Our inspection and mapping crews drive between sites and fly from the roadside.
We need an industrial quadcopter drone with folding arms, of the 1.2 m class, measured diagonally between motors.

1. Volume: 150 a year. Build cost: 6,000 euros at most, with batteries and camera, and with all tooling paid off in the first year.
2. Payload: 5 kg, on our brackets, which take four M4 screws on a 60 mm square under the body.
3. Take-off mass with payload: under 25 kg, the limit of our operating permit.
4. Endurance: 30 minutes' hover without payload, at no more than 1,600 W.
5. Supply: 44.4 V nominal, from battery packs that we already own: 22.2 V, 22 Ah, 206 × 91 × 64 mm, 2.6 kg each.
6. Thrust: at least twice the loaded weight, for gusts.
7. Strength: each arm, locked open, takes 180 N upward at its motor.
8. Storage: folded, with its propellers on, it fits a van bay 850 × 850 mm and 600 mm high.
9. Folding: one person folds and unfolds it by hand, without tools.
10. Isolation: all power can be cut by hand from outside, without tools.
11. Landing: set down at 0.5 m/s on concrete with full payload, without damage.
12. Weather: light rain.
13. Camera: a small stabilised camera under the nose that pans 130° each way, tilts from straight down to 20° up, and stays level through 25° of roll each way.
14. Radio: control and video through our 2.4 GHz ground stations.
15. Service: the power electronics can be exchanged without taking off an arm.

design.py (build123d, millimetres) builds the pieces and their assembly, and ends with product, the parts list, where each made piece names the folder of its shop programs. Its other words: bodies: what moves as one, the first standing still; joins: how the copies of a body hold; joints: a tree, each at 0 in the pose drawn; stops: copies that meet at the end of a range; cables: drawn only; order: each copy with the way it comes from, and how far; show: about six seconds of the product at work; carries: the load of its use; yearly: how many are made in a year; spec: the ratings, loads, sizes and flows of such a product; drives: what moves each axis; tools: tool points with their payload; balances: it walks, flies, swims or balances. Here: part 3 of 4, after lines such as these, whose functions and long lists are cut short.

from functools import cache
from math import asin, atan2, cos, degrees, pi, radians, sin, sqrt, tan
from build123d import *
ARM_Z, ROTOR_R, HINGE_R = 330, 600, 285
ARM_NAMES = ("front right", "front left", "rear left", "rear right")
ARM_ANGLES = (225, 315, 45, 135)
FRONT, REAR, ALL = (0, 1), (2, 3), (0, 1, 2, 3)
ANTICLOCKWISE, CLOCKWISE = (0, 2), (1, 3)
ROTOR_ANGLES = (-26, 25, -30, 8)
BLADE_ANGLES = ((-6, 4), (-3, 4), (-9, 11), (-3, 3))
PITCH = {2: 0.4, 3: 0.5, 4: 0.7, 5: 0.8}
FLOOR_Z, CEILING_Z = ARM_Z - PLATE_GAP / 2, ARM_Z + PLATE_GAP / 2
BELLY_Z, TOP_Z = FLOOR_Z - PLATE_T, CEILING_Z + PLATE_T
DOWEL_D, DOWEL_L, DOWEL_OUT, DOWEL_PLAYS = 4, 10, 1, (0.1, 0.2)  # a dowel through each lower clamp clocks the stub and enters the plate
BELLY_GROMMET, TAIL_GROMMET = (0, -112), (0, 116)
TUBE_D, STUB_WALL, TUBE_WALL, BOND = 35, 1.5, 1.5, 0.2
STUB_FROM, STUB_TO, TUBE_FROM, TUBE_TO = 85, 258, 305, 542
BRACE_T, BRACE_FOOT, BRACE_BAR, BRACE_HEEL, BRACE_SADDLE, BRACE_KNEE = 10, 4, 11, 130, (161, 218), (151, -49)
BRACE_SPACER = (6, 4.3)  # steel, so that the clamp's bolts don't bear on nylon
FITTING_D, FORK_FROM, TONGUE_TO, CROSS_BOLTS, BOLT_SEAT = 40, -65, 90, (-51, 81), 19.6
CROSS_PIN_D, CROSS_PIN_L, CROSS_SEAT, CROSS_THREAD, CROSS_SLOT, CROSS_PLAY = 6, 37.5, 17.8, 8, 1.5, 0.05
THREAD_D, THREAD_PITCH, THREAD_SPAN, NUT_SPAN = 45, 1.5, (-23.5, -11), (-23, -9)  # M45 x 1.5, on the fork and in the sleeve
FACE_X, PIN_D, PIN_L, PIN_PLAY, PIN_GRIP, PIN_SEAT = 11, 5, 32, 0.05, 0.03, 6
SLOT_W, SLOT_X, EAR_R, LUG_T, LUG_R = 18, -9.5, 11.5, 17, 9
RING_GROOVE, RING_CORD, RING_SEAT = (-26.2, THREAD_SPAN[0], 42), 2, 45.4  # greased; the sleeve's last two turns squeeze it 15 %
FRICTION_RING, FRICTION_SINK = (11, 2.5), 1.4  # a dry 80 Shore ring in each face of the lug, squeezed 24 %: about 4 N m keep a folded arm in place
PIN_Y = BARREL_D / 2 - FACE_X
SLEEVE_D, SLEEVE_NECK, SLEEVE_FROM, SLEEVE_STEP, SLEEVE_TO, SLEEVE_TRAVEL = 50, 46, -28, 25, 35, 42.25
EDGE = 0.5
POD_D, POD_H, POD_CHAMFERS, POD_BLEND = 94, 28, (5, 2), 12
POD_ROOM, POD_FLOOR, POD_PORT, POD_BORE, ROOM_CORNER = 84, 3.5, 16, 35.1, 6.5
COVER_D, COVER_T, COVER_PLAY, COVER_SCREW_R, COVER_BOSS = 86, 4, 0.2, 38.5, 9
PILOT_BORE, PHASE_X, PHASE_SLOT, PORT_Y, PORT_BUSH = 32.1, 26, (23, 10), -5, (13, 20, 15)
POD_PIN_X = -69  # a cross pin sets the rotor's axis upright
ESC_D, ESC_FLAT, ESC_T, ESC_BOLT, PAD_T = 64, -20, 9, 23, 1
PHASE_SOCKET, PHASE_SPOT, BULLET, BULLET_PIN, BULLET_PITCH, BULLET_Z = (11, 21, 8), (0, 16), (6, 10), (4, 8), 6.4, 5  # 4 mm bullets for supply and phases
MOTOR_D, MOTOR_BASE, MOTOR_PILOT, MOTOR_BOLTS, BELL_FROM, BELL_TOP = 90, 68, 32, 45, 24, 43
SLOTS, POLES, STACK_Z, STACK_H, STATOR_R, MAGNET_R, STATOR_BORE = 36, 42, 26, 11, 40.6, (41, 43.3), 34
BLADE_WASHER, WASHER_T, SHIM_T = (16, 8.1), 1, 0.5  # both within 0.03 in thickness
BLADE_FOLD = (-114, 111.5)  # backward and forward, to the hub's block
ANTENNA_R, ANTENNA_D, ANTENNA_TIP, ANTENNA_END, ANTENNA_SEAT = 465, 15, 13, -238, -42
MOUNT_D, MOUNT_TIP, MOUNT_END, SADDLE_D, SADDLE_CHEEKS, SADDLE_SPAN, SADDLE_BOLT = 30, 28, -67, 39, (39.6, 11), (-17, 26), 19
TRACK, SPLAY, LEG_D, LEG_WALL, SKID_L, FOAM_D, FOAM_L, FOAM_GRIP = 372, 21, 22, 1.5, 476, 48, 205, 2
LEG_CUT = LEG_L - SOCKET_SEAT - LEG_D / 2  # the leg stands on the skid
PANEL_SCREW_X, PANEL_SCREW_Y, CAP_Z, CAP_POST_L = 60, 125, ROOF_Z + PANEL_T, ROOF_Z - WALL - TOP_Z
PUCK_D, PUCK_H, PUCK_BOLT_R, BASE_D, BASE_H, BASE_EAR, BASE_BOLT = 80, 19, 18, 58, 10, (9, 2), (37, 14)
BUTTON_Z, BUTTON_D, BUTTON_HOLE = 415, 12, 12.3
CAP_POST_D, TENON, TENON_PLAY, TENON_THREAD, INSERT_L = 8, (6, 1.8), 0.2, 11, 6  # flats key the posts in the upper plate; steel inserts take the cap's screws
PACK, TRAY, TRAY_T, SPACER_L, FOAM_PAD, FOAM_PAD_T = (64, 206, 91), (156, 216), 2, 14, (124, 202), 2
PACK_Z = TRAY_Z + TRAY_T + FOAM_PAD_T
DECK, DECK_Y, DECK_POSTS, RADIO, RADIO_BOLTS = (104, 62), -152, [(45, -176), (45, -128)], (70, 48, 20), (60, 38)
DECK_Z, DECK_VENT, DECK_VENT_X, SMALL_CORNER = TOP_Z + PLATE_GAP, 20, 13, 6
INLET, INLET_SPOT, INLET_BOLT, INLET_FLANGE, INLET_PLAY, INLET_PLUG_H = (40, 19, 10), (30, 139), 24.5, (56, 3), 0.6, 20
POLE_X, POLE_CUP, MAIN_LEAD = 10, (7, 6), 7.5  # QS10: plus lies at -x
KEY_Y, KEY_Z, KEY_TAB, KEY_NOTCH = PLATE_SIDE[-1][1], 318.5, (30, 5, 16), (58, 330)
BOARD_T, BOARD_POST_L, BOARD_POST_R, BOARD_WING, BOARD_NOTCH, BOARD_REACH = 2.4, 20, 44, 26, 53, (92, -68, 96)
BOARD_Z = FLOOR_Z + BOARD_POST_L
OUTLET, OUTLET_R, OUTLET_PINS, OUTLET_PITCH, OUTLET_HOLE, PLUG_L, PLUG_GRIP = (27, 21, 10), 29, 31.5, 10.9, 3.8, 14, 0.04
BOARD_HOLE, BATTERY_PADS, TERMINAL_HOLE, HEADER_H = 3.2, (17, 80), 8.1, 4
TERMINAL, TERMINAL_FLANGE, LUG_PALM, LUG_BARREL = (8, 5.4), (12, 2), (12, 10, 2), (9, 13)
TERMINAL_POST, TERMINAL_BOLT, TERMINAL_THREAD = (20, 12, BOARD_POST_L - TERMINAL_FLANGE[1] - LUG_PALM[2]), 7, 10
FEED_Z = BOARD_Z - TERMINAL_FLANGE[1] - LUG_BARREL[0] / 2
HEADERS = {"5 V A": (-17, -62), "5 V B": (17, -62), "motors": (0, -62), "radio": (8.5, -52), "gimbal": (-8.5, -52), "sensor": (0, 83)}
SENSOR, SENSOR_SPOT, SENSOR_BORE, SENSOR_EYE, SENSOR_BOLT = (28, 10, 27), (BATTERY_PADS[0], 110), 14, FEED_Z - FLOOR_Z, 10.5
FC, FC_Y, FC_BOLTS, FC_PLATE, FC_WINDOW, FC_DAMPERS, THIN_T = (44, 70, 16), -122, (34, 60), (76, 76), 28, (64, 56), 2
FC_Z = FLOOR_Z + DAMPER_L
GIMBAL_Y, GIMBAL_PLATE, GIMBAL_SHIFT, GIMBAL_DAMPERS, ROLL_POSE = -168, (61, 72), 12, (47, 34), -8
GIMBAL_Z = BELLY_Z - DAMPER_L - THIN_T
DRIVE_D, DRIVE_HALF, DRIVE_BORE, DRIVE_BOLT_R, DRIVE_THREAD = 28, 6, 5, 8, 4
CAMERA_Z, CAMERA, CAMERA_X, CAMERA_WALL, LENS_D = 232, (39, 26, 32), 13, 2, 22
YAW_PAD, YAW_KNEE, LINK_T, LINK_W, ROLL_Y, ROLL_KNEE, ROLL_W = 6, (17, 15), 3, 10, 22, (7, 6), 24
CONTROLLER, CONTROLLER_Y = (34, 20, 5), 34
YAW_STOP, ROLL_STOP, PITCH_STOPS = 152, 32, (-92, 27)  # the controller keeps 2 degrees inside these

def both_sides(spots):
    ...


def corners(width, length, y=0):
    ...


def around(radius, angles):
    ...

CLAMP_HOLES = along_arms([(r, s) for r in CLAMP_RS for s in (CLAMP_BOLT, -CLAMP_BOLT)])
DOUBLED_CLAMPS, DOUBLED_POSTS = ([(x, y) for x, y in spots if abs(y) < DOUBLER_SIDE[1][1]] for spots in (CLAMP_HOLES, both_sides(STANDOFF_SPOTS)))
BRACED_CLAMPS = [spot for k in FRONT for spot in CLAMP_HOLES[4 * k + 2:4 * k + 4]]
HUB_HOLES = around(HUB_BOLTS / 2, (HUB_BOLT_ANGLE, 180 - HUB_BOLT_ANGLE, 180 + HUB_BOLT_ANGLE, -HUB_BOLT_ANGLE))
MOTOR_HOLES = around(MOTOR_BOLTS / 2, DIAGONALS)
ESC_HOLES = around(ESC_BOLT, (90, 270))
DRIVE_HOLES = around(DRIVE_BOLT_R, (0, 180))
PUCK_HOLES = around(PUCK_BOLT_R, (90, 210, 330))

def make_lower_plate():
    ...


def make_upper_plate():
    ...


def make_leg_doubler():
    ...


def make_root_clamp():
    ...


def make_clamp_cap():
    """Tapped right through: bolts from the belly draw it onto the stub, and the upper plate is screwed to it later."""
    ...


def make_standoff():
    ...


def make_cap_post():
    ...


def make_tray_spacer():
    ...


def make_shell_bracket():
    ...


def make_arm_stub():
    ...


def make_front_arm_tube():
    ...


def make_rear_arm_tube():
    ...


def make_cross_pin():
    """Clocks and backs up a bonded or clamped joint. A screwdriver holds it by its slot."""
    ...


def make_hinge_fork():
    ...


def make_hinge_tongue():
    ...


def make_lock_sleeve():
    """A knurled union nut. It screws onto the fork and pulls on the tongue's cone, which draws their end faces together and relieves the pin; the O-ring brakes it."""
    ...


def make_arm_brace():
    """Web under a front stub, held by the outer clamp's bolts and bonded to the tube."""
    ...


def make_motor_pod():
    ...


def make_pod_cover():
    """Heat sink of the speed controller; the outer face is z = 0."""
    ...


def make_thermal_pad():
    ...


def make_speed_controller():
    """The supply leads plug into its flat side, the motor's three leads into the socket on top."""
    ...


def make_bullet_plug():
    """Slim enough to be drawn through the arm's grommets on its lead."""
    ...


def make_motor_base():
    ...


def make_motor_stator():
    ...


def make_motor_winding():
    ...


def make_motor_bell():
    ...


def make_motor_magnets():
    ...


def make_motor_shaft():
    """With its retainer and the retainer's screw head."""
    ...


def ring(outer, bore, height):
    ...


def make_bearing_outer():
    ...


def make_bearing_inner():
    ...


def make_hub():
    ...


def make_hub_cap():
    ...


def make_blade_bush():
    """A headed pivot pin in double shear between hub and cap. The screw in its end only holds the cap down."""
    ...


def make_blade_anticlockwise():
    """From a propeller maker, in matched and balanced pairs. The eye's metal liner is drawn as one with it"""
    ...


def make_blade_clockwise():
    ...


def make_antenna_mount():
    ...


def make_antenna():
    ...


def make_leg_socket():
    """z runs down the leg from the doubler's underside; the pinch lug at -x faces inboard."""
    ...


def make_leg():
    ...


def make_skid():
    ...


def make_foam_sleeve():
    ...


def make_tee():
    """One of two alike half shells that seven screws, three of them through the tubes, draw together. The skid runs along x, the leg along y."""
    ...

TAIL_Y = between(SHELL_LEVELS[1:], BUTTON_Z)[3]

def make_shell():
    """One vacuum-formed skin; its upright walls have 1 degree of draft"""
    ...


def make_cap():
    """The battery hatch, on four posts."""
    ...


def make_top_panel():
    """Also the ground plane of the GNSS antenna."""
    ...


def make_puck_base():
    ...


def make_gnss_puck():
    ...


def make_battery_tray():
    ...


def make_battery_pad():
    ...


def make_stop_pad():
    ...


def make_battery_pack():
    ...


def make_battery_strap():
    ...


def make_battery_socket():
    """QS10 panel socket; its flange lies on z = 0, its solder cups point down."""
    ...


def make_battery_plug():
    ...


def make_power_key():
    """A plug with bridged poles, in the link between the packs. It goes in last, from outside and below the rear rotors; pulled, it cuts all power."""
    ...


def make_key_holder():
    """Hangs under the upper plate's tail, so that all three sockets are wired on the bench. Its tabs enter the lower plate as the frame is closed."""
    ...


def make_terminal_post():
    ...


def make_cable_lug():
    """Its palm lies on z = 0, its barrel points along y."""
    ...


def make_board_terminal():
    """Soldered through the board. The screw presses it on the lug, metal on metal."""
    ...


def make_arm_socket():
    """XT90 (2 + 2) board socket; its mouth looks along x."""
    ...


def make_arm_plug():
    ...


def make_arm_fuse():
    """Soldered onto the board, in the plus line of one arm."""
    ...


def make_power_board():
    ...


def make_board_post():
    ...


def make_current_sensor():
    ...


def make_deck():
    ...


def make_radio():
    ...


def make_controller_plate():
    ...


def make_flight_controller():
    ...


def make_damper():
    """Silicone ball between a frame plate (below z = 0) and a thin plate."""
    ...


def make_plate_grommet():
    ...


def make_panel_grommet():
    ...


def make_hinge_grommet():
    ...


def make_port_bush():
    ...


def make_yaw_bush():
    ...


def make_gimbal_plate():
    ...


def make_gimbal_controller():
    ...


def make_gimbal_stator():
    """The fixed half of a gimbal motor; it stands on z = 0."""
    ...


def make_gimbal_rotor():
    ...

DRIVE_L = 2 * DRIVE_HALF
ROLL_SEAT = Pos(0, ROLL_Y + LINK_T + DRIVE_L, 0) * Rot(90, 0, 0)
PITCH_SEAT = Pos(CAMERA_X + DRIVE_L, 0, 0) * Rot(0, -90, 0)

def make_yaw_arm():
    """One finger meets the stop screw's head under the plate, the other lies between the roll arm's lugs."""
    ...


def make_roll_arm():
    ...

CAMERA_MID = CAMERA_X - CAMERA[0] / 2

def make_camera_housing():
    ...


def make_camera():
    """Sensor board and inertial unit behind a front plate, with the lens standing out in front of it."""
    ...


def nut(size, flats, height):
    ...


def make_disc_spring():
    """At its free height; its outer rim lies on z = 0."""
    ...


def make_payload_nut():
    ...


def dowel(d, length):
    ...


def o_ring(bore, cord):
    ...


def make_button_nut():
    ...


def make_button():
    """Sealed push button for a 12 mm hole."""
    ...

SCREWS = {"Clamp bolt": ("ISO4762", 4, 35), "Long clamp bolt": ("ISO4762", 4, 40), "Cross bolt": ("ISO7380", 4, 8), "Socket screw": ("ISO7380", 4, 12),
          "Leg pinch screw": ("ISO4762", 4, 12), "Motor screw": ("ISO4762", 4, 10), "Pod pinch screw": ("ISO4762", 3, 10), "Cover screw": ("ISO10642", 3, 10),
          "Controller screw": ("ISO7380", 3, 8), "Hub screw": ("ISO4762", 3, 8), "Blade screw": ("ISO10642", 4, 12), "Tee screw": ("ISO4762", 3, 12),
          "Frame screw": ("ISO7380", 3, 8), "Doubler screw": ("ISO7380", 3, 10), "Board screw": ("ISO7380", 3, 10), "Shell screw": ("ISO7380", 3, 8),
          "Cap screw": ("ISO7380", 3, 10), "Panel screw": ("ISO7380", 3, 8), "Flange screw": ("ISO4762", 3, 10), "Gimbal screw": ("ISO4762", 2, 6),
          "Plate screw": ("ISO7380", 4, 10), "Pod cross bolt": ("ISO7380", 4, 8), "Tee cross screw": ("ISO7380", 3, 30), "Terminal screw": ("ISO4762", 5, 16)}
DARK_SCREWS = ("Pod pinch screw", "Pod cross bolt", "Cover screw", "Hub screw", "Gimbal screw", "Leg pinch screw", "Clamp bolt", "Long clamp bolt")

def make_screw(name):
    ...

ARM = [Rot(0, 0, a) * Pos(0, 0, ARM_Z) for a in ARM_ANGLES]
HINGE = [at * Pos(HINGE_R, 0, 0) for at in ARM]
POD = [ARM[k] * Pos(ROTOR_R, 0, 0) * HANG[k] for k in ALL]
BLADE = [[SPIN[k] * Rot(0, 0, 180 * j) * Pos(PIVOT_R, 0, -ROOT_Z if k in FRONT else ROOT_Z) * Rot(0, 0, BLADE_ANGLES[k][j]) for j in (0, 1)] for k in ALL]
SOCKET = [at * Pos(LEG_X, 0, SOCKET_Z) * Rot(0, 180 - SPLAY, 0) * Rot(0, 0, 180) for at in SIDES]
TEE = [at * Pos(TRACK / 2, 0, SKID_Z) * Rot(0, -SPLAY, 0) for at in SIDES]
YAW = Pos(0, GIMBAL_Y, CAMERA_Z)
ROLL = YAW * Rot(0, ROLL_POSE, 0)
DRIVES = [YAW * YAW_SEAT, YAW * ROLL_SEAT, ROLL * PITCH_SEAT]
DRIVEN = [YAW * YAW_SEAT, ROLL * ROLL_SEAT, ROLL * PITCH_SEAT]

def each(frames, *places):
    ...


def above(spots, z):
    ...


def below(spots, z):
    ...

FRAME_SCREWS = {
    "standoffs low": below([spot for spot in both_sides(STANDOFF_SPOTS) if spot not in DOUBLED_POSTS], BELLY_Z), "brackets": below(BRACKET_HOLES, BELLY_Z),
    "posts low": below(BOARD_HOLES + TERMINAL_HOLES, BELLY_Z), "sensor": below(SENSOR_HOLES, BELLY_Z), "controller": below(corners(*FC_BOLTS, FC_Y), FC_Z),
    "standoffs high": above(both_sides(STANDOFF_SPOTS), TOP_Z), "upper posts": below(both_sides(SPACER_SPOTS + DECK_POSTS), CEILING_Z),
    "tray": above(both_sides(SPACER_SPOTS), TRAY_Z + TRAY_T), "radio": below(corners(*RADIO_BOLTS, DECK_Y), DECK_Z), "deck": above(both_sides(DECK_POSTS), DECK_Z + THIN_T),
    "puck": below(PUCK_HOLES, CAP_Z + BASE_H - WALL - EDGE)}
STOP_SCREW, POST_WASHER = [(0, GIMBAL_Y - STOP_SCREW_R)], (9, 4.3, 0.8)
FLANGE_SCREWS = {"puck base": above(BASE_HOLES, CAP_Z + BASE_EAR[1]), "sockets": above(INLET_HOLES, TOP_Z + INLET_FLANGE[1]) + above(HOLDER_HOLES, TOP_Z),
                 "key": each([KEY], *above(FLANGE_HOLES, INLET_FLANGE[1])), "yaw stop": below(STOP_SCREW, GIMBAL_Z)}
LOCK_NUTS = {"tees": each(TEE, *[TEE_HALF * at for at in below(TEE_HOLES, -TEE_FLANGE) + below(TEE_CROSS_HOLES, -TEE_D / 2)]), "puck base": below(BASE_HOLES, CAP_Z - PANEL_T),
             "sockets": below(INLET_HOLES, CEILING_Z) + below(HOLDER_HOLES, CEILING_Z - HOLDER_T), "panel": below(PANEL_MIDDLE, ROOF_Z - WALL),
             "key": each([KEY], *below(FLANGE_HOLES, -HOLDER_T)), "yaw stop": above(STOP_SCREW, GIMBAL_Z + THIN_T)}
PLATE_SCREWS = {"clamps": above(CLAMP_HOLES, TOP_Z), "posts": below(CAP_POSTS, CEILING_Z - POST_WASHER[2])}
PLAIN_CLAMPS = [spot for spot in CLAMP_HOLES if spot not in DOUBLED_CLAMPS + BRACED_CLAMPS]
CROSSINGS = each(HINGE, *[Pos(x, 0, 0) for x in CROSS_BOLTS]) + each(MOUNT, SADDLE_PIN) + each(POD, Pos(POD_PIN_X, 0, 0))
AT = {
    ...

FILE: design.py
    "Gimbal screw": [at for fixed, moving, wall in zip(DRIVES, DRIVEN, (THIN_T, LINK_T, LINK_T))
                     for at in each([fixed], *below(DRIVE_HOLES, -wall)) + each([moving], *above(DRIVE_HOLES, DRIVE_L + LINK_T))],
}


def placed(name, piece=None):
    """All copies of a piece, or of a screw."""
    piece = piece or make_screw(name)
    return [at * piece for at in AT[name]]


if __name__ == "__main__":
    assembly = Compound(children=[
        *placed("Lower plate", make_lower_plate()),  # Lower plate
        *placed("Upper plate", make_upper_plate()),  # Upper plate
        *placed("Leg doubler", make_leg_doubler()),  # Leg doubler
        *placed("Payload nut", make_payload_nut()),  # Payload nut
        *placed("Root clamp", make_root_clamp()),  # Root clamp
        *placed("Clamp cap", make_clamp_cap()),  # Clamp cap
        *placed("Clamp dowel", dowel(DOWEL_D, DOWEL_L)),  # Clamp dowel
        *placed("Standoff", make_standoff()),  # Standoff
        *placed("Cap post", make_cap_post()),  # Cap post
        *placed("Post insert", ring(5, 3, INSERT_L)),  # Post insert
        *placed("Post washer", ring(*POST_WASHER)),  # Post washer
        *placed("Tray spacer", make_tray_spacer()),  # Tray spacer
        *placed("Shell bracket", make_shell_bracket()),  # Shell bracket
        *placed("Arm stub", make_arm_stub()),  # Arm stub
        *placed("Front arm tube", make_front_arm_tube()),  # Front arm tube
        *placed("Rear arm tube", make_rear_arm_tube()),  # Rear arm tube
        *placed("Hinge fork", make_hinge_fork()),  # Hinge fork
        *placed("Hinge tongue", make_hinge_tongue()),  # Hinge tongue
        *placed("Lock sleeve", make_lock_sleeve()),  # Lock sleeve
        *placed("Arm brace", make_arm_brace()),  # Arm brace
        *placed("Brace spacer", ring(*BRACE_SPACER, BRACE_FOOT)),  # Brace spacer
        *placed("Hinge pin", dowel(PIN_D, PIN_L)),  # Hinge pin
        *placed("Friction ring", o_ring(*FRICTION_RING)),  # Friction ring
        *placed("Hinge grommet", make_hinge_grommet()),  # Hinge grommet
        *placed("O-ring", o_ring(RING_GROOVE[2], RING_CORD)),  # O-ring
        *placed("Cross pin", make_cross_pin()),  # Cross pin
        *placed("Cross bolt"),  # Cross bolt
        *placed("Motor pod", make_motor_pod()),  # Motor pod
        *placed("Pod cover", make_pod_cover()),  # Pod cover
        *placed("Thermal pad", make_thermal_pad()),  # Thermal pad
        *placed("Speed controller", make_speed_controller()),  # Speed controller
        *placed("Bullet plug", make_bullet_plug()),  # Bullet plug
        *placed("Pod cross bolt"),  # Pod cross bolt
        *placed("Pod pinch screw"),  # Pod pinch screw
        *placed("Cover screw"),  # Cover screw
        *placed("Controller screw"),  # Controller screw
        *placed("Motor screw"),  # Motor screw
        *placed("Motor base", make_motor_base()),  # Motor base
        *placed("Motor stator", make_motor_stator()),  # Motor stator
        *placed("Motor winding", make_motor_winding()),  # Motor winding
        *placed("Motor bell", make_motor_bell()),  # Motor bell
        *placed("Motor magnets", make_motor_magnets()),  # Motor magnets
        *placed("Motor shaft", make_motor_shaft()),  # Motor shaft
        *placed("Motor bearing outer ring", make_bearing_outer()),  # Motor bearing outer ring
        *placed("Motor bearing inner ring", make_bearing_inner()),  # Motor bearing inner ring
        *placed("Hub", make_hub()),  # Hub
        *placed("Hub cap", make_hub_cap()),  # Hub cap
        *placed("Hub screw"),  # Hub screw
        *placed("Blade bush", make_blade_bush()),  # Blade bush
        *placed("Blade washer", ring(*BLADE_WASHER, WASHER_T)),  # Blade washer
        *placed("Blade shim", ring(*BLADE_WASHER, SHIM_T)),  # Blade shim
        *placed("Disc spring", make_disc_spring()),  # Disc spring
        *placed("Blade screw"),  # Blade screw
        *placed("Blade anticlockwise", make_blade_anticlockwise()),  # Blade anticlockwise
        *placed("Blade clockwise", make_blade_clockwise()),  # Blade clockwise
        *placed("Antenna mount", make_antenna_mount()),  # Antenna mount
        *placed("Antenna", make_antenna()),  # Antenna
        *placed("Leg socket", make_leg_socket()),  # Leg socket
        *placed("Leg", make_leg()),  # Leg
        *placed("Tee", make_tee()),  # Tee
        *placed("Skid", make_skid()),  # Skid
        *placed("Front foam sleeve", make_foam_sleeve()),  # Front foam sleeve
        *placed("Rear foam sleeve", make_foam_sleeve()),  # Rear foam sleeve
        *placed("Socket screw"),  # Socket screw
        *placed("Leg pinch screw"),  # Leg pinch screw
        *placed("Tee screw"),  # Tee screw
        *placed("Tee cross screw"),  # Tee cross screw
        *placed("Clamp bolt"),  # Clamp bolt
        *placed("Long clamp bolt"),  # Long clamp bolt
        *placed("Plate screw"),  # Plate screw
        *placed("Lock nut", nut(3, 5.5, 4)),  # Lock nut
        *placed("Flange screw"),  # Flange screw
        *placed("Frame screw"),  # Frame screw
        *placed("Doubler screw"),  # Doubler screw
        *placed("Board screw"),  # Board screw
        *placed("Shell", make_shell()),  # Shell
        *placed("Cap", make_cap()),  # Cap
        *placed("Top panel", make_top_panel()),  # Top panel
        *placed("Shell screw"),  # Shell screw
        *placed("Cap screw"),  # Cap screw
        *placed("Panel screw"),  # Panel screw
        *placed("Puck base", make_puck_base()),  # Puck base
        *placed("GNSS puck", make_gnss_puck()),  # GNSS puck
        *placed("Arming button", make_button()),  # Arming button
        *placed("Button nut", make_button_nut()),  # Button nut
        *placed("Battery tray", make_battery_tray()),  # Battery tray
        *placed("Battery pad", make_battery_pad()),  # Battery pad
        *placed("Stop pad", make_stop_pad()),  # Stop pad
        *placed("Battery pack", make_battery_pack()),  # Battery pack
        *placed("Battery strap", make_battery_strap()),  # Battery strap
        *placed("Battery socket", make_battery_socket()),  # Battery socket
        *placed("Battery plug", make_battery_plug()),  # Battery plug
        *placed("Power key", make_power_key()),  # Power key
        *placed("Key holder", make_key_holder()),  # Key holder
        *placed("Terminal post", make_terminal_post()),  # Terminal post
        *placed("Cable lug", make_cable_lug()),  # Cable lug
        *placed("Board terminal", make_board_terminal()),  # Board terminal
        *placed("Terminal screw"),  # Terminal screw
        *placed("Power board", make_power_board()),  # Power board
        *placed("Board post", make_board_post()),  # Board post
        *placed("Arm socket", make_arm_socket()),  # Arm socket
        *placed("Arm plug", make_arm_plug()),  # Arm plug
        *placed("Arm fuse", make_arm_fuse()),  # Arm fuse
        *placed("Current sensor", make_current_sensor()),  # Current sensor
        *placed("Deck", make_deck()),  # Deck
        *placed("Radio", make_radio()),  # Radio
        *placed("Controller plate", make_controller_plate()),  # Controller plate
        *placed("Flight controller", make_flight_controller()),  # Flight controller
        *placed("Damper", make_damper()),  # Damper
        *placed("Plate grommet", make_plate_grommet()),  # Plate grommet
        *placed("Panel grommet", make_panel_grommet()),  # Panel grommet
        *placed("Port bush", make_port_bush()),  # Port bush

        *placed("Yaw bush", make_yaw_bush()),  # Yaw bush
        *placed("Gimbal plate", make_gimbal_plate()),  # Gimbal plate
        *placed("Gimbal controller", make_gimbal_controller()),  # Gimbal controller
        *placed("Gimbal stator", make_gimbal_stator()),  # Gimbal stator
        *placed("Gimbal rotor", make_gimbal_rotor()),  # Gimbal rotor
        *placed("Yaw arm", make_yaw_arm()),  # Yaw arm
        *placed("Roll arm", make_roll_arm()),  # Roll arm
        *placed("Camera housing", make_camera_housing()),  # Camera housing
        *placed("Camera", make_camera()),  # Camera
        *placed("Gimbal screw"),  # Gimbal screw
    ])


# ======== The product
def copies(name, *numbers):
    """Names of a piece's copies: all of them, or those at the given places in AT."""
    return [f"{name}-{i + 1}" for i in numbers or range(len(AT[name]))]


def share(k, *names, of=4):
    """The copies of these pieces that belong to the k-th of so many alike groups."""
    return [c for name in names for n in [len(AT[name]) // of] for c in copies(name, *range(k * n, (k + 1) * n))]


def one(k, name):
    return f"{name}-{k + 1}"


def grouped(name, groups, group):
    keys = list(groups)
    first = sum(len(groups[key]) for key in keys[:keys.index(group)])
    return copies(name, *range(first, first + len(groups[group])))


def frame_screws(group):
    return grouped("Frame screw", FRAME_SCREWS, group)


def lock_nuts(group):
    return grouped("Lock nut", LOCK_NUTS, group)


def flange_screws(group):
    return grouped("Flange screw", FLANGE_SCREWS, group)


def crossing(k):
    """A cross pin and its bolt: two to each hinge, then one to each antenna and one to each pod."""
    return [one(k, "Cross pin"), (copies("Cross bolt") + copies("Pod cross bolt"))[k]]


def arm_tube(k):
    return one(k, "Front arm tube") if k in FRONT else one(k - 2, "Rear arm tube")


def blade_copy(k, j):
    return one(k // 2 * 2 + j, "Blade anticlockwise" if k in ANTICLOCKWISE else "Blade clockwise")


def point(frame, x=0, y=0, z=0):
    return [round(v, 3) for v in (frame * Pos(x, y, z)).position]


def way(frame, x=0, y=0, z=0):
    return [round(v, 5) for v in ((frame * Pos(x, y, z)).position - frame.position).normalized()]


ALUMINIUM, HARD_ALUMINIUM, ANODISED, RED, BLACK = "aluminium 6061-T6", "aluminium 7075-T6", "#1c1d20 anodised aluminium", "#c00a28 paint", "#1e1f22 plastic"
MADE = {
    (ALUMINIUM, ANODISED): ["Root clamp", "Clamp cap", "Standoff", "Cap post", "Tray spacer", "Shell bracket", "Hinge fork", "Hinge tongue", "Lock sleeve",
                            "Motor pod", "Pod cover", "Leg socket", "Tee", "Deck", "Controller plate", "Gimbal plate"],
    (HARD_ALUMINIUM, ANODISED): ["Lower plate", "Upper plate", "Leg doubler", "Cross pin", "Hub", "Hub cap"], ("aluminium 5052-H32", ANODISED): ["Battery tray"],
    (ALUMINIUM, RED): ["Top panel"], ("stainless steel 303", "stainless steel"): ["Blade bush"],
    ("PA12", BLACK): ["Arm brace", "Antenna mount", "Yaw arm", "Roll arm", "Camera housing", "Key holder"], ("PA12", RED): ["Puck base"],
    ("ASA", "#f1f3f6 plastic"): ["Shell"], ("ASA", "#c00a28 plastic"): ["Cap"],
    ("acetal (POM)", "white plastic"): ["Board post"], ("FR4", "green plastic"): ["Power board"],
    ("foam", "#b5202c foam"): ["Front foam sleeve"], ("foam", "#222224 foam"): ["Rear foam sleeve", "Battery pad", "Stop pad"], ("silicone", "#8fa3b5 rubber"): ["Thermal pad"]}
pieces = {name: {"folder": name.lower().replace(" ", "_"), "material": material, "finish": finish} for (material, finish), names in MADE.items() for name in names}
pieces["Front foam sleeve"]["folder"] = pieces["Rear foam sleeve"]["folder"] = "foam_sleeve"
for name, male, (start, end) in (("Hinge fork", True, THREAD_SPAN), ("Lock sleeve", False, NUT_SPAN)):
    pieces[name]["threads"] = [{"male": male, "d": THREAD_D, "pitch": THREAD_PITCH, "from": [start, 0, 0], "to": [end, 0, 0]}]
pieces |= {name: {"bought": f"{standard} M{size}x{length}", "finish": "blackened steel" if name in DARK_SCREWS else "stainless steel"} for name, (standard, size, length) in SCREWS.items()}
pieces |= {name: {"bought": standard} for name, standard in {
    "Hinge pin": f"ISO2338 {PIN_D}x{PIN_L}", "Clamp dowel": f"ISO2338 {DOWEL_D}x{DOWEL_L}", "Post washer": "ISO7089 M4", "Payload nut": "CLINCH M4",
    "O-ring": f"ORING {RING_GROOVE[2]}x{RING_CORD}", "Friction ring": f"ORING {FRICTION_RING[0]}x{FRICTION_RING[1]}", "Lock nut": "ISO10511 M3", "Button nut": f"ISO4035 M{BUTTON_D}x1"}.items()}


def unit(sold_as, material, finish, grams, size=0, spots=(), span=(0, 0)):
    """A bought unit, with its tapped holes."""
    holes = [{"male": False, "d": size, "pitch": PITCH[size], "from": [x, y, span[0]], "to": [x, y, span[1]]} for x, y in spots]
    return {"bought": sold_as, "material": material, "finish": finish, "grams": grams} | ({"threads": holes} if holes else {})


def carbon_tube(d, wall, length):
    grams = round(pi * (d - wall) * wall * length * 1.55 / 1000)
    return unit(f"roll-wrapped carbon-epoxy tube {d} x {d - 2 * wall:g} x {length:.0f}, cut and drilled to order", "carbon fibre", "#1b1d21 plastic", grams)


pieces |= {"Arm stub": carbon_tube(TUBE_D, STUB_WALL, STUB_TO - STUB_FROM), "Leg": carbon_tube(LEG_D, LEG_WALL, LEG_CUT), "Skid": carbon_tube(LEG_D, LEG_WALL, SKID_L)}
pieces |= {f"{end} arm tube": carbon_tube(TUBE_D, TUBE_WALL, TUBE_TO - TUBE_FROM) for end in ("Front", "Rear")}
pieces |= {f"Blade {hand}": unit(f"folding propeller blade 29 inch, {hand}, carbon-filled nylon with a lined eye, from a balanced pair", "PA66-CF30", "#25282d plastic", 65)
           for hand in ("anticlockwise", "clockwise")}
MOTOR = "brushless outrunner motor 36N42P, 120 rpm/V, 12S, 70 A peak"
GIMBAL_MOTOR = "brushless gimbal motor 12 V 0.3 A, hollow shaft, paired bearings, magnetic encoder"
pieces |= {
    "Motor base": unit(MOTOR, "aluminium", ANODISED, 80, 4, MOTOR_HOLES, (POD_H / 2, POD_H / 2 + 8)), "Motor stator": unit(MOTOR, "steel", "blackened steel", 225),
    "Motor winding": unit(MOTOR, "copper", "copper", 140), "Motor bell": unit(MOTOR, "aluminium", ANODISED, 80, 3, HUB_HOLES, (BELL_TOP, BELL_TOP - 4)),
    "Motor magnets": unit(MOTOR, "steel", "nickel", 45), "Motor shaft": unit(MOTOR, "steel", "steel", 45),
    "Motor bearing outer ring": unit(MOTOR, "steel", "steel", 10), "Motor bearing inner ring": unit(MOTOR, "steel", "steel", 6),
    "Speed controller": unit("potted speed controller 12S, 80 A", "aluminium", ANODISED, 70, 3, ESC_HOLES, (0, ESC_T - 2)),
    "Antenna": unit("2.4 GHz rod antenna", "ABS", BLACK, 25), "GNSS puck": unit("GNSS receiver with compass, 5 V 0.2 A", "ABS", "white plastic", 60, 3, PUCK_HOLES, (0, 7)),
    "Battery pack": unit("lithium polymer battery 6S 22.2 V 22 Ah 25C with 200 A slow fuse, protection board and thermistor", "PVC", "#23408e plastic", 2600),
    "Battery strap": unit("hook-and-loop strap 20 mm", "fabric", "black fabric", 12), "Brace spacer": unit("spacer 6 x 4.3 x 4", "stainless steel", "stainless steel", 0.4),
    "Disc spring": unit("disc spring DIN 2093 C16, 16 x 8.2 x 0.4", "spring steel", "blackened steel", 0.5),
    "Blade washer": unit("acetal thrust washer 16 x 8.1 x 1", "acetal (POM)", "white plastic", 0.2), "Blade shim": unit("shim washer 16 x 8.1 x 0.5", "stainless steel", "stainless steel", 0.6),
    "Battery socket": unit("QS10 anti-spark panel socket, 180 A, 380 A peak", "PA6", "#2a2a2a plastic", 34), "Battery plug": unit("QS10 plug, 180 A", "PA6", "#2a2a2a plastic", 32),
    "Power key": unit("QS10 loop key with pull tab, 180 A", "PA6", "#c00a28 plastic", 40), "Cable lug": unit("crimp lug 6 AWG, M5", "copper", "tin", 7),
    "Board terminal": unit("solder-in power terminal for M5, 250 A", "brass", "tin", 2.3),
    "Terminal post": unit("insulating terminal post with M5 brass insert", "PBT-GF30", BLACK, 9, 3, both_sides([(TERMINAL_BOLT, 0)]), (0, 8)),
    "Post insert": unit("screw-locking threaded insert M3 in M5 x 6", "stainless steel", "stainless steel", 0.5, 3, [(0, 0)], (0, INSERT_L)),
    "Bullet plug": unit("insulated 4 mm bullet plug, 80 A", "brass", "gold", 1.5),
    "Arm socket": unit("XT90 (2+2) board socket, 45 A, 90 A peak", "PA6", "#e8b21c plastic", 9), "Arm plug": unit("XT90 (2+2) plug", "PA6", "#e8b21c plastic", 8),
    "Arm fuse": unit("soldered board fuse 60 A slow, 75 V DC, opens within 5 s at 180 A", "PBT-GF30", "white plastic", 1.5),
    "Current sensor": unit("Hall current sensor 300 A, 5 V", "ABS", "#2456a8 plastic", 25, 3, both_sides([(SENSOR_BOLT, 0)]), (0, 8)),
    "Radio": unit("control and video radio 2.4 GHz, 12 V 6 W", "aluminium", ANODISED, 95, 3, corners(*RADIO_BOLTS), (0, 8)),
    "Flight controller": unit("flight controller with three inertial units and barometer, 5 V 2.5 W", "aluminium", "aluminium", 60, 3, corners(*FC_BOLTS), (0, 8)),
    "Damper": unit("silicone damper ball", "silicone", "black rubber", 1.4), "Plate grommet": unit("rubber grommet 10 x 2", "rubber", "black rubber", 0.4),
    "Hinge grommet": unit("rubber grommet 15 x 4", "rubber", "black rubber", 0.7),
    "Panel grommet": unit("rubber grommet 10 x 1", "rubber", "black rubber", 0.4), "Gimbal controller": unit("three-axis gimbal controller, 12 V 1 A", "ABS", BLACK, 8),
    "Port bush": unit("rubber sleeve grommet 16 x 15", "rubber", "black rubber", 1.4), "Yaw bush": unit("rubber sleeve grommet 9 x 2", "rubber", "black rubber", 0.1),
    "Gimbal stator": unit(GIMBAL_MOTOR, "aluminium", ANODISED, 11, 2, DRIVE_HOLES, (0, DRIVE_THREAD + 1)),
    "Gimbal rotor": unit(GIMBAL_MOTOR, "aluminium", ANODISED, 8, 2, DRIVE_HOLES, (DRIVE_L, DRIVE_L - DRIVE_THREAD - 1)),
    "Camera": unit("camera module with lens and inertial sensor, 5 V 1.5 W", "ABS", "#15161a plastic", 20)}
pieces["Arming button"] = unit("sealed push button 12 mm, 5 V signal", "aluminium", "red plastic", 6) | {
    "threads": [{"male": True, "d": BUTTON_D, "pitch": 1, "from": [0, 0, 0], "to": [0, 0, -14]}]}
pieces["Terminal post"]["threads"] += [{"male": False, "d": 5, "pitch": PITCH[5], "from": [0, 0, TERMINAL_POST[2]], "to": [0, 0, TERMINAL_POST[2] - TERMINAL_THREAD]}]
pieces["Post insert"]["threads"] += [{"male": True, "d": 5, "pitch": PITCH[5], "from": [0, 0, INSERT_L], "to": [0, 0, 0]}]
pieces["Battery strap"]["flexible"] = pieces["Disc spring"]["flexible"] = True

MOTOR_FIXED = ("Motor base", "Motor stator", "Motor winding", "Motor bearing outer ring")
MOTOR_MOVING = ("Motor bell", "Motor magnets", "Motor shaft", "Motor bearing inner ring")
ORIGIN, ABOVE, BELOW = Location(), [0, 0, 1], [0, 0, -1]
bodies, joins, joints, stops, drives, cables = {"frame": []}, [], [], [], [], []
PARKED = {f"{name} rotor": (ARM_ANGLES[k] - ROTOR_ANGLES[k]) % 180 for k, name in enumerate(ARM_NAMES)}  # blades along the arms
UNSCREWED = 360 * SLEEVE_TRAVEL / THREAD_PITCH

for k, name in enumerate(ARM_NAMES):
    arm, rotor = f"{name} arm", f"{name} rotor"
    bodies[arm] = [arm_tube(k), *crossing(2 * k + 1), *crossing(k + 10), one(2 * k + 1, "Hinge grommet")] + share(
        k, "Hinge tongue", "Friction ring", "Motor pod", "Port bush", "Pod cover", "Thermal pad", "Speed controller", "Bullet plug", "Pod pinch screw",
        "Cover screw", "Controller screw", "Motor screw", *MOTOR_FIXED)
    bodies[f"{name} sleeve"] = share(k, "Lock sleeve")
    bodies[rotor] = share(k, *MOTOR_MOVING, "Hub", "Hub cap", "Hub screw", "Blade bush", "Blade washer", "Blade shim", "Disc spring", "Blade screw")
    joins += [[one(k, "Arm stub"), one(k, "Hinge fork"), "glue"], [arm_tube(k), one(k, "Hinge tongue"), "glue"], [one(k, "Hinge pin"), one(k, "Hinge fork"), "press"],
              [one(k, "Motor pod"), arm_tube(k), "clamp"], [one(k, "Port bush"), one(k, "Motor pod"), "press"], [one(k, "Arm socket"), "Power board-1", "solder"], [one(k, "Arm fuse"), "Power board-1", "solder"],
              [one(k, "Arm plug"), one(k, "Arm socket"), "press"]]  # a plug holds by its sprung contacts and pulls out by hand
    joins += [[plug, one(k, "Speed controller"), "press"] for plug in share(k, "Bullet plug")]
    joins += [[bush, one(k, "Hub"), "press"] for bush in share(k, "Blade bush")]
    joins += [[pin, clamp, "press"] for pin, clamp in zip(share(k, "Clamp dowel"), share(k, "Root clamp"))]
    joins += [[liner, fitting, "snap"] for liner, fitting in zip(share(k, "Hinge grommet"), share(k, "Hinge fork", "Hinge tongue"))]
    if k in REAR:
        bodies[arm] += [one(k - 2, "Antenna mount"), one(k - 2, "Antenna"), *crossing(k + 6)]
        joins += [[one(k - 2, "Antenna mount"), arm_tube(k), "glue"],
                  [one(k - 2, "Antenna"), one(k - 2, "Antenna mount"), "glue"]]  # bedded in silicone, so that it can be pulled
    else:
        joins += [[one(k, "Arm brace"), one(k, "Arm stub"), "glue"]]
    joints += [
        {"name": f"{name} fold", "type": "hinge", "on": "frame", "moves": arm, "at": point(HINGE[k], 0, PIN_Y), "axis": ABOVE, "range": [0, 90],
         "after": {f"{name} lock": UNSCREWED} | PARKED, "holds_by": [one(2 * k, "Friction ring"), one(k, "Hinge fork")]},
        {"name": f"{name} lock", "type": "screw", "on": arm, "moves": f"{name} sleeve", "at": point(HINGE[k]), "axis": way(HINGE[k], 1), "pitch": THREAD_PITCH,
         "range": [0, UNSCREWED], "holds_by": [one(k, "O-ring"), one(k, "Lock sleeve")]},  # it leaves the fork's thread after 12 mm and slides the rest
        {"name": rotor, "type": "hinge", "on": arm, "moves": rotor, "at": point(POD[k], z=STACK_Z), "axis": ABOVE}]
    stops += [{"joint": f"{name} fold", "at": at, "between": [one(k, "Hinge tongue"), one(k, "Hinge fork")]} for at in (0, 90)]
    stops += [{"joint": f"{name} lock", "at": at, "between": [one(k, "Lock sleeve"), other]} for at, other in ((0, one(k, "Hinge tongue")), (UNSCREWED, one(2 * k + 1, "Cross bolt")))]
    drives += [{"joint": rotor, "by": [one(k, "Motor stator"), one(k, "Motor magnets")], "rated": 3.9, "peak": 5.5, "speed": 4200 * 6, "brake": False}]
    for j in (0, 1):
        blade, hand = f"{name} blade {j + 1}", 1 if k in ANTICLOCKWISE else -1
        bodies[blade] = [blade_copy(k, j)]
        joints += [{"name": blade, "type": "hinge", "on": rotor, "moves": blade, "at": point(BLADE[k][j]), "axis": ABOVE,
                    "range": sorted(hand * limit - BLADE_ANGLES[k][j] for limit in BLADE_FOLD),
                    "holds_by": [one(4 * k + 2 + j, "Blade washer"), blade_copy(k, j)]}]

bodies |= {"gimbal yaw": ["Gimbal rotor-1", "Yaw arm-1", "Gimbal stator-2"] + copies("Gimbal screw", 2, 3, 4, 5),
           "gimbal roll": ["Gimbal rotor-2", "Roll arm-1", "Gimbal stator-3"] + copies("Gimbal screw", 6, 7, 8, 9),
           "gimbal pitch": ["Gimbal rotor-3", "Camera housing-1", "Camera-1"] + copies("Gimbal screw", 10, 11)}
for k, (name, on, axis, limits, meeting) in enumerate((
        ("gimbal yaw", "frame", ABOVE, [-YAW_STOP, YAW_STOP], ["Yaw arm-1", *flange_screws("yaw stop")]),
        ("gimbal roll", "gimbal yaw", [0, 1, 0], [-ROLL_STOP - ROLL_POSE, ROLL_STOP - ROLL_POSE], ["Roll arm-1", "Yaw arm-1"]),
        ("gimbal pitch", "gimbal roll", way(ROLL, -1), list(PITCH_STOPS), ["Camera housing-1", "Roll arm-1"]))):
    stops += [{"joint": name, "at": at, "between": meeting} for at in limits]
    joints += [{"name": name, "type": "hinge", "on": on, "moves": name, "at": point(DRIVES[k], z=DRIVE_HALF), "axis": axis, "range": limits}]
    drives += [{"joint": name, "by": [one(k, "Gimbal stator"), one(k, "Gimbal rotor")], "rated": 0.02, "peak": 0.03, "speed": 90, "brake": False}]

for k in (0, 1):
    joins += [[one(k, "Leg socket"), one(k, "Leg"), "clamp"], [one(k, "Front foam sleeve"), one(k, "Skid"), "press"], [one(k, "Rear foam sleeve"), one(k, "Skid"), "press"],
              [one(k, "Battery plug"), one(k, "Battery socket"), "press"]]  # sprung contacts, as on the arm plugs
    joins += [[one(k, "Board terminal"), "Power board-1", "solder"], [one(k, "Stop pad"), "Battery tray-1", "glue"]]
    joins += [[one(k, "Battery strap"), held, "tie"] for held in ("Battery tray-1", *copies("Battery pack"))]
joins += [["Power key-1", "Battery socket-3", "press"]]
joins += [[nut_copy, "Lower plate-1", "press"] for nut_copy in copies("Payload nut")]  # the sheet flows into the shank's undercut, which is not drawn
joins += [[one(k, "Damper"), plate, "snap"] for k in range(8) for plate in ("Lower plate-1", "Controller plate-1" if k < 4 else "Gimbal plate-1")]
joins += [["Battery pad-1", "Battery tray-1", "glue"], ["Gimbal controller-1", "Gimbal plate-1", "glue"], ["Camera-1", "Camera housing-1", "glue"],  # adhesive tape
          ["Plate grommet-1", "Lower plate-1", "snap"], ["Plate grommet-2", "Upper plate-1", "snap"], ["Panel grommet-1", "Top panel-1", "snap"], ["Yaw bush-1", "Gimbal plate-1", "press"]]


# ---- Order of assembly
def put(names, direction=None, travel=0):
    return {"put": [names] if isinstance(names, str) else names} | ({"from": direction, "travel": travel} if direction else {})


def built(name, steps, direction, travel):
    """A group that is built aside and then put in."""
    return [{"group": name, "steps": steps}, put(f"@{name}", direction, travel)]


def driven_in(names, travel):
    """One step for each screw or nut, along its own axis."""
    return [put(c, way(AT[c.rpartition("-")[0]][int(c.rpartition("-")[2]) - 1], z=1), travel) for c in names]


def pinned(k):
    return [put(one(k, "Cross pin"), way(CROSSINGS[k], z=-1), 45), *driven_in(crossing(k)[1:], 20)]


def arm_steps(k):
    """The harness is drawn in from the root, bullets first, before the pod goes on; it and the motor are plugged into the controller as the cover is offered up."""
    out, back, up, down, name = way(ARM[k], 1), way(ARM[k], -1), way(POD[k], z=1), way(POD[k], z=-1), ARM_NAMES[k]
    liners, rings = share(k, "Hinge grommet"), share(k, "Friction ring")
    tongue = [put(share(k, "Hinge tongue")), put(liners[1], back, 30), put(rings[0], ABOVE, 20), put(rings[1], BELOW, 20)]
    cover = [put(share(k, "Pod cover")), put(share(k, "Thermal pad"), up, 10), put(share(k, "Speed controller"), up, 10), put(share(k, "Controller screw"), down, 15),
             put(share(k, "Bullet plug"), back, 15)]
    pod = [put(share(k, "Motor pod")), put(share(k, "Port bush"), back, 70), put(share(k, *MOTOR_FIXED, *MOTOR_MOVING), up, 20), put(share(k, "Motor screw"), down, 45)]
    antenna = [put(one(k - 2, "Antenna mount"), BELOW, 30), *pinned(k + 6), put(one(k - 2, "Antenna"), BELOW, 35)] if k in REAR else []
    return [put(share(k, "Arm stub")), put(share(k, "Hinge fork"), out, 45), *pinned(2 * k), put([one(k, "O-ring"), liners[0]], out, 45),
            *built(f"{name} tongue", tongue, out, 25), put(share(k, "Hinge pin"), ABOVE, 45), put(arm_tube(k), out, 80),
            put(share(k, "Lock sleeve"), out, 295), *pinned(2 * k + 1), *antenna,
            *built(f"{name} pod", pod, out, 55), *pinned(k + 10), put(share(k, "Pod pinch screw"), down, 35),
            *built(f"{name} cover", cover, down, 30), put(share(k, "Cover screw"), down, 20)]


def root_steps(k):
    """An arm is laid on its two dowels and bolted to the lower plate before the next one comes."""
    under = [("Clamp bolt", PLAIN_CLAMPS), ("Long clamp bolt", DOUBLED_CLAMPS + BRACED_CLAMPS)]
    bolts = [one(i, name) for name, spots in under for i, spot in enumerate(spots) if spot in CLAMP_HOLES[4 * k:4 * k + 4]]
    brace = [put(one(k, "Arm brace"), BELOW, 40), put(share(k, "Brace spacer", of=2), BELOW, 20)] if k in FRONT else []
    seats = [step for i in (2 * k, 2 * k + 1) for step in built(f"clamp {i + 1}", [put(one(i, "Root clamp")), put(one(i, "Clamp dowel"), BELOW, 15)], ABOVE, 40)]
    return [*seats, *built(f"{ARM_NAMES[k]} arm", arm_steps(k), ABOVE, 60), put(share(k, "Clamp cap"), ABOVE, 40), *brace, put(bolts, BELOW, 50)]


def upper_plate_steps():
    """The main leads are soldered to the three sockets here, on the bench."""
    return [put("Upper plate-1"), put(copies("Standoff", 8, 9, 10, 11) + copies("Cap post") + copies("Tray spacer") + copies("Battery socket", 0, 1) + ["Plate grommet-2"], ABOVE, 25),
            put(copies("Post washer") + ["Key holder-1"], BELOW, 15), put(frame_screws("upper posts") + grouped("Plate screw", PLATE_SCREWS, "posts"), BELOW, 15),
            put(flange_screws("sockets") + copies("Post insert"), ABOVE, 15), put(lock_nuts("sockets"), BELOW, 55),
            *driven_in(["Battery socket-3", *flange_screws("key"), *lock_nuts("key")], 20)]


def propeller_steps(k):
    up, washers, springs = way(POD[k], z=1), share(k, "Blade washer"), share(k, "Disc spring")
    hub = [put(share(k, "Hub")), put(share(k, "Blade bush"), way(POD[k], z=-1), 25)]
    return [*built(f"{ARM_NAMES[k]} hub", hub, up, 20), put(share(k, "Hub screw"), up, 25), put(washers[:2], up, 20),
            put([blade_copy(k, j) for j in (0, 1)], up, 40), put(washers[2:], up, 20), put(share(k, "Blade shim"), up, 20), put(springs[:2], up, 20), put(springs[2:], up, 20),
            put(share(k, "Hub cap"), up, 20), put(share(k, "Blade screw"), up, 30)]


def leg_steps(k):
    (outer, inner), out, back = share(k, "Tee", of=2), way(TEE[k], 1), way(TEE[k], -1)
    gear = [put(inner), put(one(k, "Skid"), out, 25), put(one(k, "Leg"), out, 25), put(outer, out, 25),
            put(share(k, "Tee screw", "Tee cross screw", of=2), out, 40), put(lock_nuts("tees")[7 * k:7 * k + 7], back, 20),
            put(one(k, "Front foam sleeve"), [0, -1, 0], 195), put(one(k, "Rear foam sleeve"), [0, 1, 0], 195)]
    return [*built(f"landing gear {k + 1}", gear, way(SOCKET[k], z=1), 55), *driven_in([one(k, "Leg pinch screw")], 25)]


def gimbal_steps():
    def motor(k):
        return [one(k, "Gimbal stator"), one(k, "Gimbal rotor")]

    def screws(*numbers):
        return driven_in(copies("Gimbal screw", *numbers), 8 if numbers[0] < 10 else 45)

    camera = [put("Roll arm-1"), put(motor(1), [0, 1, 0], 20), *screws(6, 7), put(motor(2), way(ROLL, -1), 12), *screws(8, 9),
              put("Camera housing-1", way(ROLL, -1), 35), *screws(10, 11), put("Camera-1", [0, -1, 0], 30)]
    return [put("Gimbal plate-1"), put(motor(0), BELOW, 15), *screws(0, 1), put(["Gimbal controller-1", "Yaw bush-1"], ABOVE, 10),
            *driven_in(flange_screws("yaw stop") + lock_nuts("yaw stop"), 15), put("Yaw arm-1", BELOW, 15), *screws(2, 3),
            *built("camera", camera, [0, -1, 0], 60), *screws(4, 5)]


order = [
    put("Lower plate-1"), put(copies("Payload nut"), ABOVE, 10), put(copies("Leg doubler"), BELOW, 10), put(copies("Leg socket"), BELOW, 20), put(copies("Socket screw"), ABOVE, 20),
    put(copies("Standoff", *range(8)) + copies("Shell bracket") + copies("Board post") + copies("Terminal post") + ["Current sensor-1"], ABOVE, 20),
    put([c for group in ("standoffs low", "brackets", "posts low", "sensor") for c in frame_screws(group)] + copies("Doubler screw"), BELOW, 20),
    put(["Plate grommet-1"] + copies("Damper", 0, 1, 2, 3), ABOVE, 10), put(copies("Damper", 4, 5, 6, 7), BELOW, 10),
    *built("flight controller", [put("Controller plate-1"), put("Flight controller-1", ABOVE, 10), put(frame_screws("controller"), BELOW, 15)], ABOVE, 50),
    *[step for k in ALL for step in root_steps(k)],
    put(copies("Arm plug") + copies("Cable lug"), ABOVE, 60),  # they come on their leads, with the arms and the upper plate
    *built("upper plate", upper_plate_steps(), ABOVE, 60), put(frame_screws("standoffs high") + grouped("Plate screw", PLATE_SCREWS, "clamps"), ABOVE, 20),
    {"group": "power board", "steps": [put("Power board-1"), put(copies("Arm socket") + copies("Arm fuse"), ABOVE, 10), put(copies("Board terminal"), BELOW, 10)]},
    put("@power board", ABOVE, 190) | {"aside": {one(k, "Arm plug"): [round(PLUG_L * v, 2) for v in way(ARM[k], 1)] for k in ALL}},  # the plugs wait before the stubs' mouths
    put(copies("Board screw") + copies("Terminal screw"), ABOVE, 50),
    put("Battery tray-1", ABOVE, 140), put(frame_screws("tray") + ["Battery pad-1"] + copies("Stop pad"), ABOVE, 35),
    *built("radio deck", [put("Deck-1"), put("Radio-1", ABOVE, 10), put(frame_screws("radio"), BELOW, 15)], ABOVE, 100), put(frame_screws("deck"), ABOVE, 30),
    *built("gimbal", gimbal_steps(), BELOW, 30), *leg_steps(0), *leg_steps(1),
    *[put(pack, ABOVE, 135) for pack in copies("Battery pack")], {"put": copies("Battery strap"), "in_place": "tied"}, put(copies("Battery plug"), ABOVE, 20),
    *built("shell", [put("Shell-1"), *driven_in(["Arming button-1", "Button nut-1"], 25)], ABOVE, 215), *driven_in(copies("Shell screw"), 15),
    *built("cap", [put("Top panel-1"), put("Panel grommet-1", ABOVE, 10), put("Puck base-1", ABOVE, 15),
                   put(copies("Flange screw", 0, 1, 2, 3), ABOVE, 12), put(lock_nuts("puck base"), BELOW, 15),
                   put("GNSS puck-1", ABOVE, 10), put(frame_screws("puck"), BELOW, 20),
                   put("Cap-1", BELOW, 20), put(copies("Panel screw"), ABOVE, 15), put(lock_nuts("panel"), BELOW, 15)], ABOVE, 45),
    put(copies("Cap screw"), ABOVE, 20), *[step for k in ALL for step in propeller_steps(k)], *driven_in(["Power key-1"], 20)]


# Rails: 44.4 V (50.4 V full) from two fused packs in series, in 6 AWG: 36 A in hover, 160 to 176 A at rated torque, 280 A for seconds.
#   The sockets' inner poles feed the power board by bolted lugs, plus through the current sensor; their outer poles are linked through the power key.
#   From the board's four fused converters, 1 A each: 5 V A and 5 V B to the flight controller, 12 V A to the radio, 12 V B to the gimbal controller.
# Each rotor motor: its 80 A speed controller in the pod (three phase leads on bullet plugs), fed by two 12 AWG leads (44 A at rated torque) and a signal pair from the arm's plug.
#   A 60 A fuse on the power board guards each arm's supply leads.
#   No encoders, no brakes.
# Each gimbal motor and its encoder: the gimbal controller, by two three-core leads (the phases; supply, ground and angle). The camera: the gimbal controller, by a lead of
#   5 V, ground, four cores for its inertial sensor and a micro-coaxial one for video. The gimbal's video and commands, and the antennas: the radio.
# GNSS puck, current sensor and arming button: inputs of the flight controller; the button cuts all four motor signals, and the pulled power key all power.
# A signal pair or a lead of several cores is drawn as one cable; the small plugs on signal leads and the braided sleeve round each arm's leads are left out
def cable(d, colour, *points):
    """Each point: body, frame, place and heading in that frame."""
    cables.append({"d": d, "finish": f"{colour} rubber", "through": [[body, point(frame, *at), way(frame, *heading)] for body, frame, at, heading in points]})


def fixed(*points):
    return [("frame", ORIGIN, at, heading) for at, heading in points]


X, Y, Z, NX, NY, NZ = (1, 0, 0), (0, 1, 0), (0, 0, 1), (-1, 0, 0), (0, -1, 0), (0, 0, -1)
SLACK_SPAN, COIL_R, COIL_TURNS, COIL_STEPS = (104, 212), 8, 2, 10
PHASE_LOOP, PHASE_PITCH = 16, 4
PLUG_R, PLUG_Z, BOARD_TOP = OUTLET_R + OUTLET[0] + PLUG_L, BOARD_Z + BOARD_T + OUTLET[2] / 2 - ARM_Z, BOARD_Z + BOARD_T
FC_TOP, RADIO_Z, RADIO_BACK, ESC_TOP = FC_Z + THIN_T + FC[2], DECK_Z + THIN_T + 10, DECK_Y + RADIO[1] / 2, COVER_T + PAD_T + ESC_T - POD_H / 2


def lane(k, y, z):
    """Coiled loosely in the stub, with 40 mm of slack for the 25 that the fold takes, then past the pins and through both grommets."""
    arm, coil, (start, end) = f"{ARM_NAMES[k]} arm", [], SLACK_SPAN
    for step in range(COIL_STEPS + 1):
        (a, b), = around(COIL_R, [180 + 360 * COIL_TURNS * step / COIL_STEPS])
        twist = 2 * pi * COIL_TURNS / (end - start) * (1 if 0 < step < COIL_STEPS else 0.5)
        coil.append(("frame", ARM[k], (start + (end - start) * step / COIL_STEPS, y + COIL_R + a, z + b), (1, -b * twist, a * twist)))
    return coil + [("frame", HINGE[k], (x, y, z), X) for x in (CROSS_BOLTS[0], SLOT_X)] + [(arm, HINGE[k], (x, y, z), X) for x in (FACE_X, CROSS_BOLTS[1] + CROSS_PIN_D)]


for k, name in enumerate(ARM_NAMES):
    arm, inlet_z = f"{name} arm", ESC_TOP - ESC_T + BULLET_Z
    midway = ARM[k] * Pos(ANTENNA_R + SADDLE_BOLT, 0, 0) * Rot(-90, 0, 0)  # over the antenna's cross pin, or half a twist to a pod that hangs
    for d, colour, start, place, port, (end_x, end_y) in (
            (4.5, "red", -OUTLET_PITCH / 2, (-6.2, 2.4), (2.4, -1.5), (ESC_FLAT - BULLET[1], BULLET_PITCH / 2)),
            (4.5, "black", OUTLET_PITCH / 2, (-6.2, -2.4), (-2.4, -1.5), (ESC_FLAT - BULLET[1], -BULLET_PITCH / 2)),
            (2.5, "white", 0, (-10, 1.4), (-4, 2.4), (ESC_FLAT, -1.5 * BULLET_PITCH))):
        cable(d, colour, ("frame", ARM[k], (PLUG_R, start, PLUG_Z), X), *lane(k, *place), (arm, midway, (0, *place), X), (arm, POD[k], (POD_PIN_X, *place), X),
              (arm, POD[k], (-POD_ROOM / 2, PORT_Y + port[0], port[1]), (1, 0, -0.2)), (arm, POD[k], (end_x, PORT_Y + end_y, inlet_z), X))
    (plug_x, plug_y), z = (PHASE_SPOT[0] - BULLET[1], PHASE_SPOT[1]), ESC_TOP + PHASE_SOCKET[2] / 2 - EDGE
    for n, colour in ((-1, "yellow"), (0, "blue"), (1, "black")):  # a loop that lets the cover come 50 mm away
        s, pole_y, bend = n * PHASE_PITCH, plug_y - n * BULLET_PITCH, PHASE_LOOP - n * (PHASE_PITCH + BULLET_PITCH) / 2
        cable(3.5, colour, *[(arm, POD[k], at, heading) for at, heading in (
            ((PHASE_X, s, POD_H / 2), NZ), ((PHASE_X - 9, s - 6, z), (-3, -2, 0)), ((plug_x, pole_y - 2 * bend, z), NX),
            ((plug_x - bend, pole_y - bend, z), Y), ((plug_x, pole_y, z + EDGE), X))])
    if k in REAR:
        side = 1 if k == REAR[0] else -1
        cable(2.5, "#c9a27a", *fixed(((14 * side, RADIO_BACK, RADIO_Z), Y), ((14 * side, -116, RADIO_Z - 12), NZ), ((14 * side, -116, CEILING_Z + 5), NZ),
                                     ((14 * side, -104, CEILING_Z - 7), Y), ((14 * side, -20, CEILING_Z - 7), Y)),
              ("frame", ARM[k], (PLUG_R - 2, -3, 11), X), *lane(k, -10, -1.4), (arm, ARM[k], (ANTENNA_R - 40, -7, -9), (1, 0.3, -0.1)),
              (arm, ARM[k], (ANTENNA_R - 10, 0, -10), X), (arm, ARM[k], (ANTENNA_R, 0, -19), NZ), (arm, ARM[k], (ANTENNA_R, 0, ANTENNA_SEAT), NZ))

PLUG_TOP, CUP_Z = TOP_Z + INLET_FLANGE[1] + INLET_PLUG_H, TOP_Z - INLET[2] - POLE_CUP[1]
for side, inner, outer in ((1, "red", "black"), (-1, "black", "red")):
    for pole, lead in ((-POLE_X, "red"), (POLE_X, "black")):
        x = side * INLET_SPOT[0] + pole
        cable(MAIN_LEAD, lead, *fixed(((x, PACK[1] / 2, PACK_Z + 70), Y), ((x, INLET_SPOT[1], PACK_Z + 35), NZ), ((x, INLET_SPOT[1], PLUG_TOP), NZ)))
    x = side * BATTERY_PADS[0]
    cable(MAIN_LEAD, inner, *fixed(((side * (INLET_SPOT[0] - POLE_X), INLET_SPOT[1], CUP_Z), NZ), ((x, SENSOR_SPOT[1] + SENSOR[1] / 2, FEED_Z), NY),
                                   ((x, BATTERY_PADS[1] + LUG_PALM[1] + LUG_BARREL[1], FEED_Z), NY)))
    cable(MAIN_LEAD, outer, *fixed(((side * (INLET_SPOT[0] + POLE_X), INLET_SPOT[1], CUP_Z), NZ), ((side * POLE_X, KEY_Y - INLET[2] - POLE_CUP[1], KEY_Z), (-side, 0.4, 0))))


def header(name):
    return (*HEADERS[name], BOARD_TOP + HEADER_H), Z


for name, colour in (("5 V A", "red"), ("5 V B", "red"), ("motors", "white")):
    x = HEADERS[name][0]
    cable(2.5, colour, *fixed(header(name), ((x, -71, FC_TOP + 3), NY), ((x, FC_Y + FC[1] / 2, FC_TOP - 4), (0, -1, -0.5))))
cable(2, "white", *fixed(header("sensor"), ((4, 96, BOARD_TOP + 13), (0.3, 1, 0)), ((SENSOR_SPOT[0] - 8, SENSOR_SPOT[1], FLOOR_Z + SENSOR[2]), NZ)))
x = HEADERS["radio"][0]
cable(2.5, "red", *fixed(header("radio"), ((x, -68, CEILING_Z - 7), NY), ((x, -104, CEILING_Z - 7), NY), ((x, -116, CEILING_Z + 5), Z), ((x, -116, RADIO_Z - 12), Z), ((x, RADIO_BACK, RADIO_Z), NY)))
cable(2.5, "grey", *fixed(((-8, RADIO_BACK, RADIO_Z), Y), ((-8, -116, RADIO_Z - 12), NZ), ((-8, -116, FC_TOP), NZ)))
LOOP_Z = CAP_Z - 25  # the GNSS lead lies in a loop over the packs, so that the cap can be set aside

cable(3, "black", *fixed(((0, 0, CAP_Z + BASE_H), NZ), ((0, 0, CAP_Z - 8), NZ), ((0, 20, LOOP_Z), Y), ((0, 80, LOOP_Z), Y), ((22, 102, LOOP_Z), X), ((44, 80, LOOP_Z), NY),
                         ((44, -30, LOOP_Z), NY), ((0, -94, LOOP_Z), NY), ((0, -114, LOOP_Z - 20), NZ), ((0, -114, FC_TOP), NZ)))
cable(2, "grey", *fixed(((0, TAIL_Y - 18, BUTTON_Z), NY), ((0, TAIL_GROMMET[1], BUTTON_Z - 30), NZ), ((0, TAIL_GROMMET[1], CEILING_Z - 2), NZ), ((0, TAIL_GROMMET[1] - 9, CEILING_Z - 10), NY),
                        ((0, -90, CEILING_Z - 9), NY), ((0, -99, FC_TOP), NZ)))
CONTROLLER_AT, CONTROLLER_TOP = GIMBAL_Y + CONTROLLER_Y, GIMBAL_Z + THIN_T + CONTROLLER[2]
y, CONTROLLER_BACK = BELLY_GROMMET[1], CONTROLLER_AT + CONTROLLER[1] / 2
for s, colour in ((2.1, "red"), (0.4, "black")):
    x = HEADERS["gimbal"][0] + s - 1.25
    cable(1.6, colour, *fixed(((x, HEADERS["gimbal"][1], BOARD_TOP + HEADER_H), Z), ((x, -62, BOARD_TOP + 14), NY), ((x, -72, BOARD_TOP + 4), NZ), ((x, -72, FLOOR_Z + 18), NZ),
                              ((x, -82, FLOOR_Z + 8), NY), ((s, y + 9, FLOOR_Z + 9), NY), ((s, y, FLOOR_Z), NZ), ((s, y - 1, BELLY_Z - 3), (0, -0.3, -1)),
                              ((s, CONTROLLER_BACK, CONTROLLER_TOP - 2), NY)))
cable(2, "blue", *fixed(((-2.2, CONTROLLER_BACK, CONTROLLER_TOP - 2), Y), ((-2.2, y - 1, BELLY_Z - 3), (0, 0.3, 1)), ((-2.2, y, FLOOR_Z), Z), ((-11, y, FLOOR_Z + 8), NX),
                        ((-38, -116, FLOOR_Z + 8), NX), ((-47, -116, FLOOR_Z + 17), Z), ((-47, -116, CEILING_Z - 18), Z), ((-38, -116, CEILING_Z - 9), X),
                        ((-30, -116, CEILING_Z - 9), X), ((-21, -116, CEILING_Z), Z), ((-21, -116, RADIO_Z - 12), Z), ((-21, RADIO_BACK, RADIO_Z), NY)))
YAW_TOP, YAW_END, BACK_Y, SIDE_X = GIMBAL_Z + THIN_T - CAMERA_Z, GIMBAL_Z - CAMERA_Z - DRIVE_L - YAW_PAD, ROLL_SEAT.position.Y + YAW_PAD, PITCH_SEAT.position.X + LINK_T
CONTROLLER_FACE = CONTROLLER_Y - CONTROLLER[1] / 2
MOTOR_LEAD, CAMERA_LEAD = 0.8, 1.5  # three and seven cores
for x in (MOTOR_LEAD / 2, -MOTOR_LEAD / 2):  # to the yaw motor and its encoder
    cable(MOTOR_LEAD, "grey", *[("frame", YAW, at, heading) for at, heading in (
        ((x, CONTROLLER_FACE, YAW_TOP + 2), NY), ((x, 7, YAW_TOP + 2.5), NY), ((x, 3.1, YAW_TOP - 1), NZ), ((x, 3.1, YAW_TOP - THIN_T), NZ))])
IN_SHAFT = list(enumerate(around((DRIVE_BORE - MOTOR_LEAD) / 2, (180, 135))))
ENDS = [*[(MOTOR_LEAD, (n - 2.5) * MOTOR_LEAD, 0, ("gimbal yaw", YAW, (a, BACK_Y - YAW_PAD - 2, b), NY)) for n, (a, b) in IN_SHAFT],  # on the roll motor and its encoder,
        *[(MOTOR_LEAD, (n - 0.5) * MOTOR_LEAD, (n - 2) * MOTOR_LEAD, ("gimbal roll", ROLL, (SIDE_X - LINK_T - 2, b, a), NX)) for n, (a, b) in IN_SHAFT],  # those for pitch,
        (CAMERA_LEAD, 2 * MOTOR_LEAD, 0.7, ("gimbal pitch", ROLL, (CAMERA_MID + 8, 0, 0.7), NX))]  # and the camera
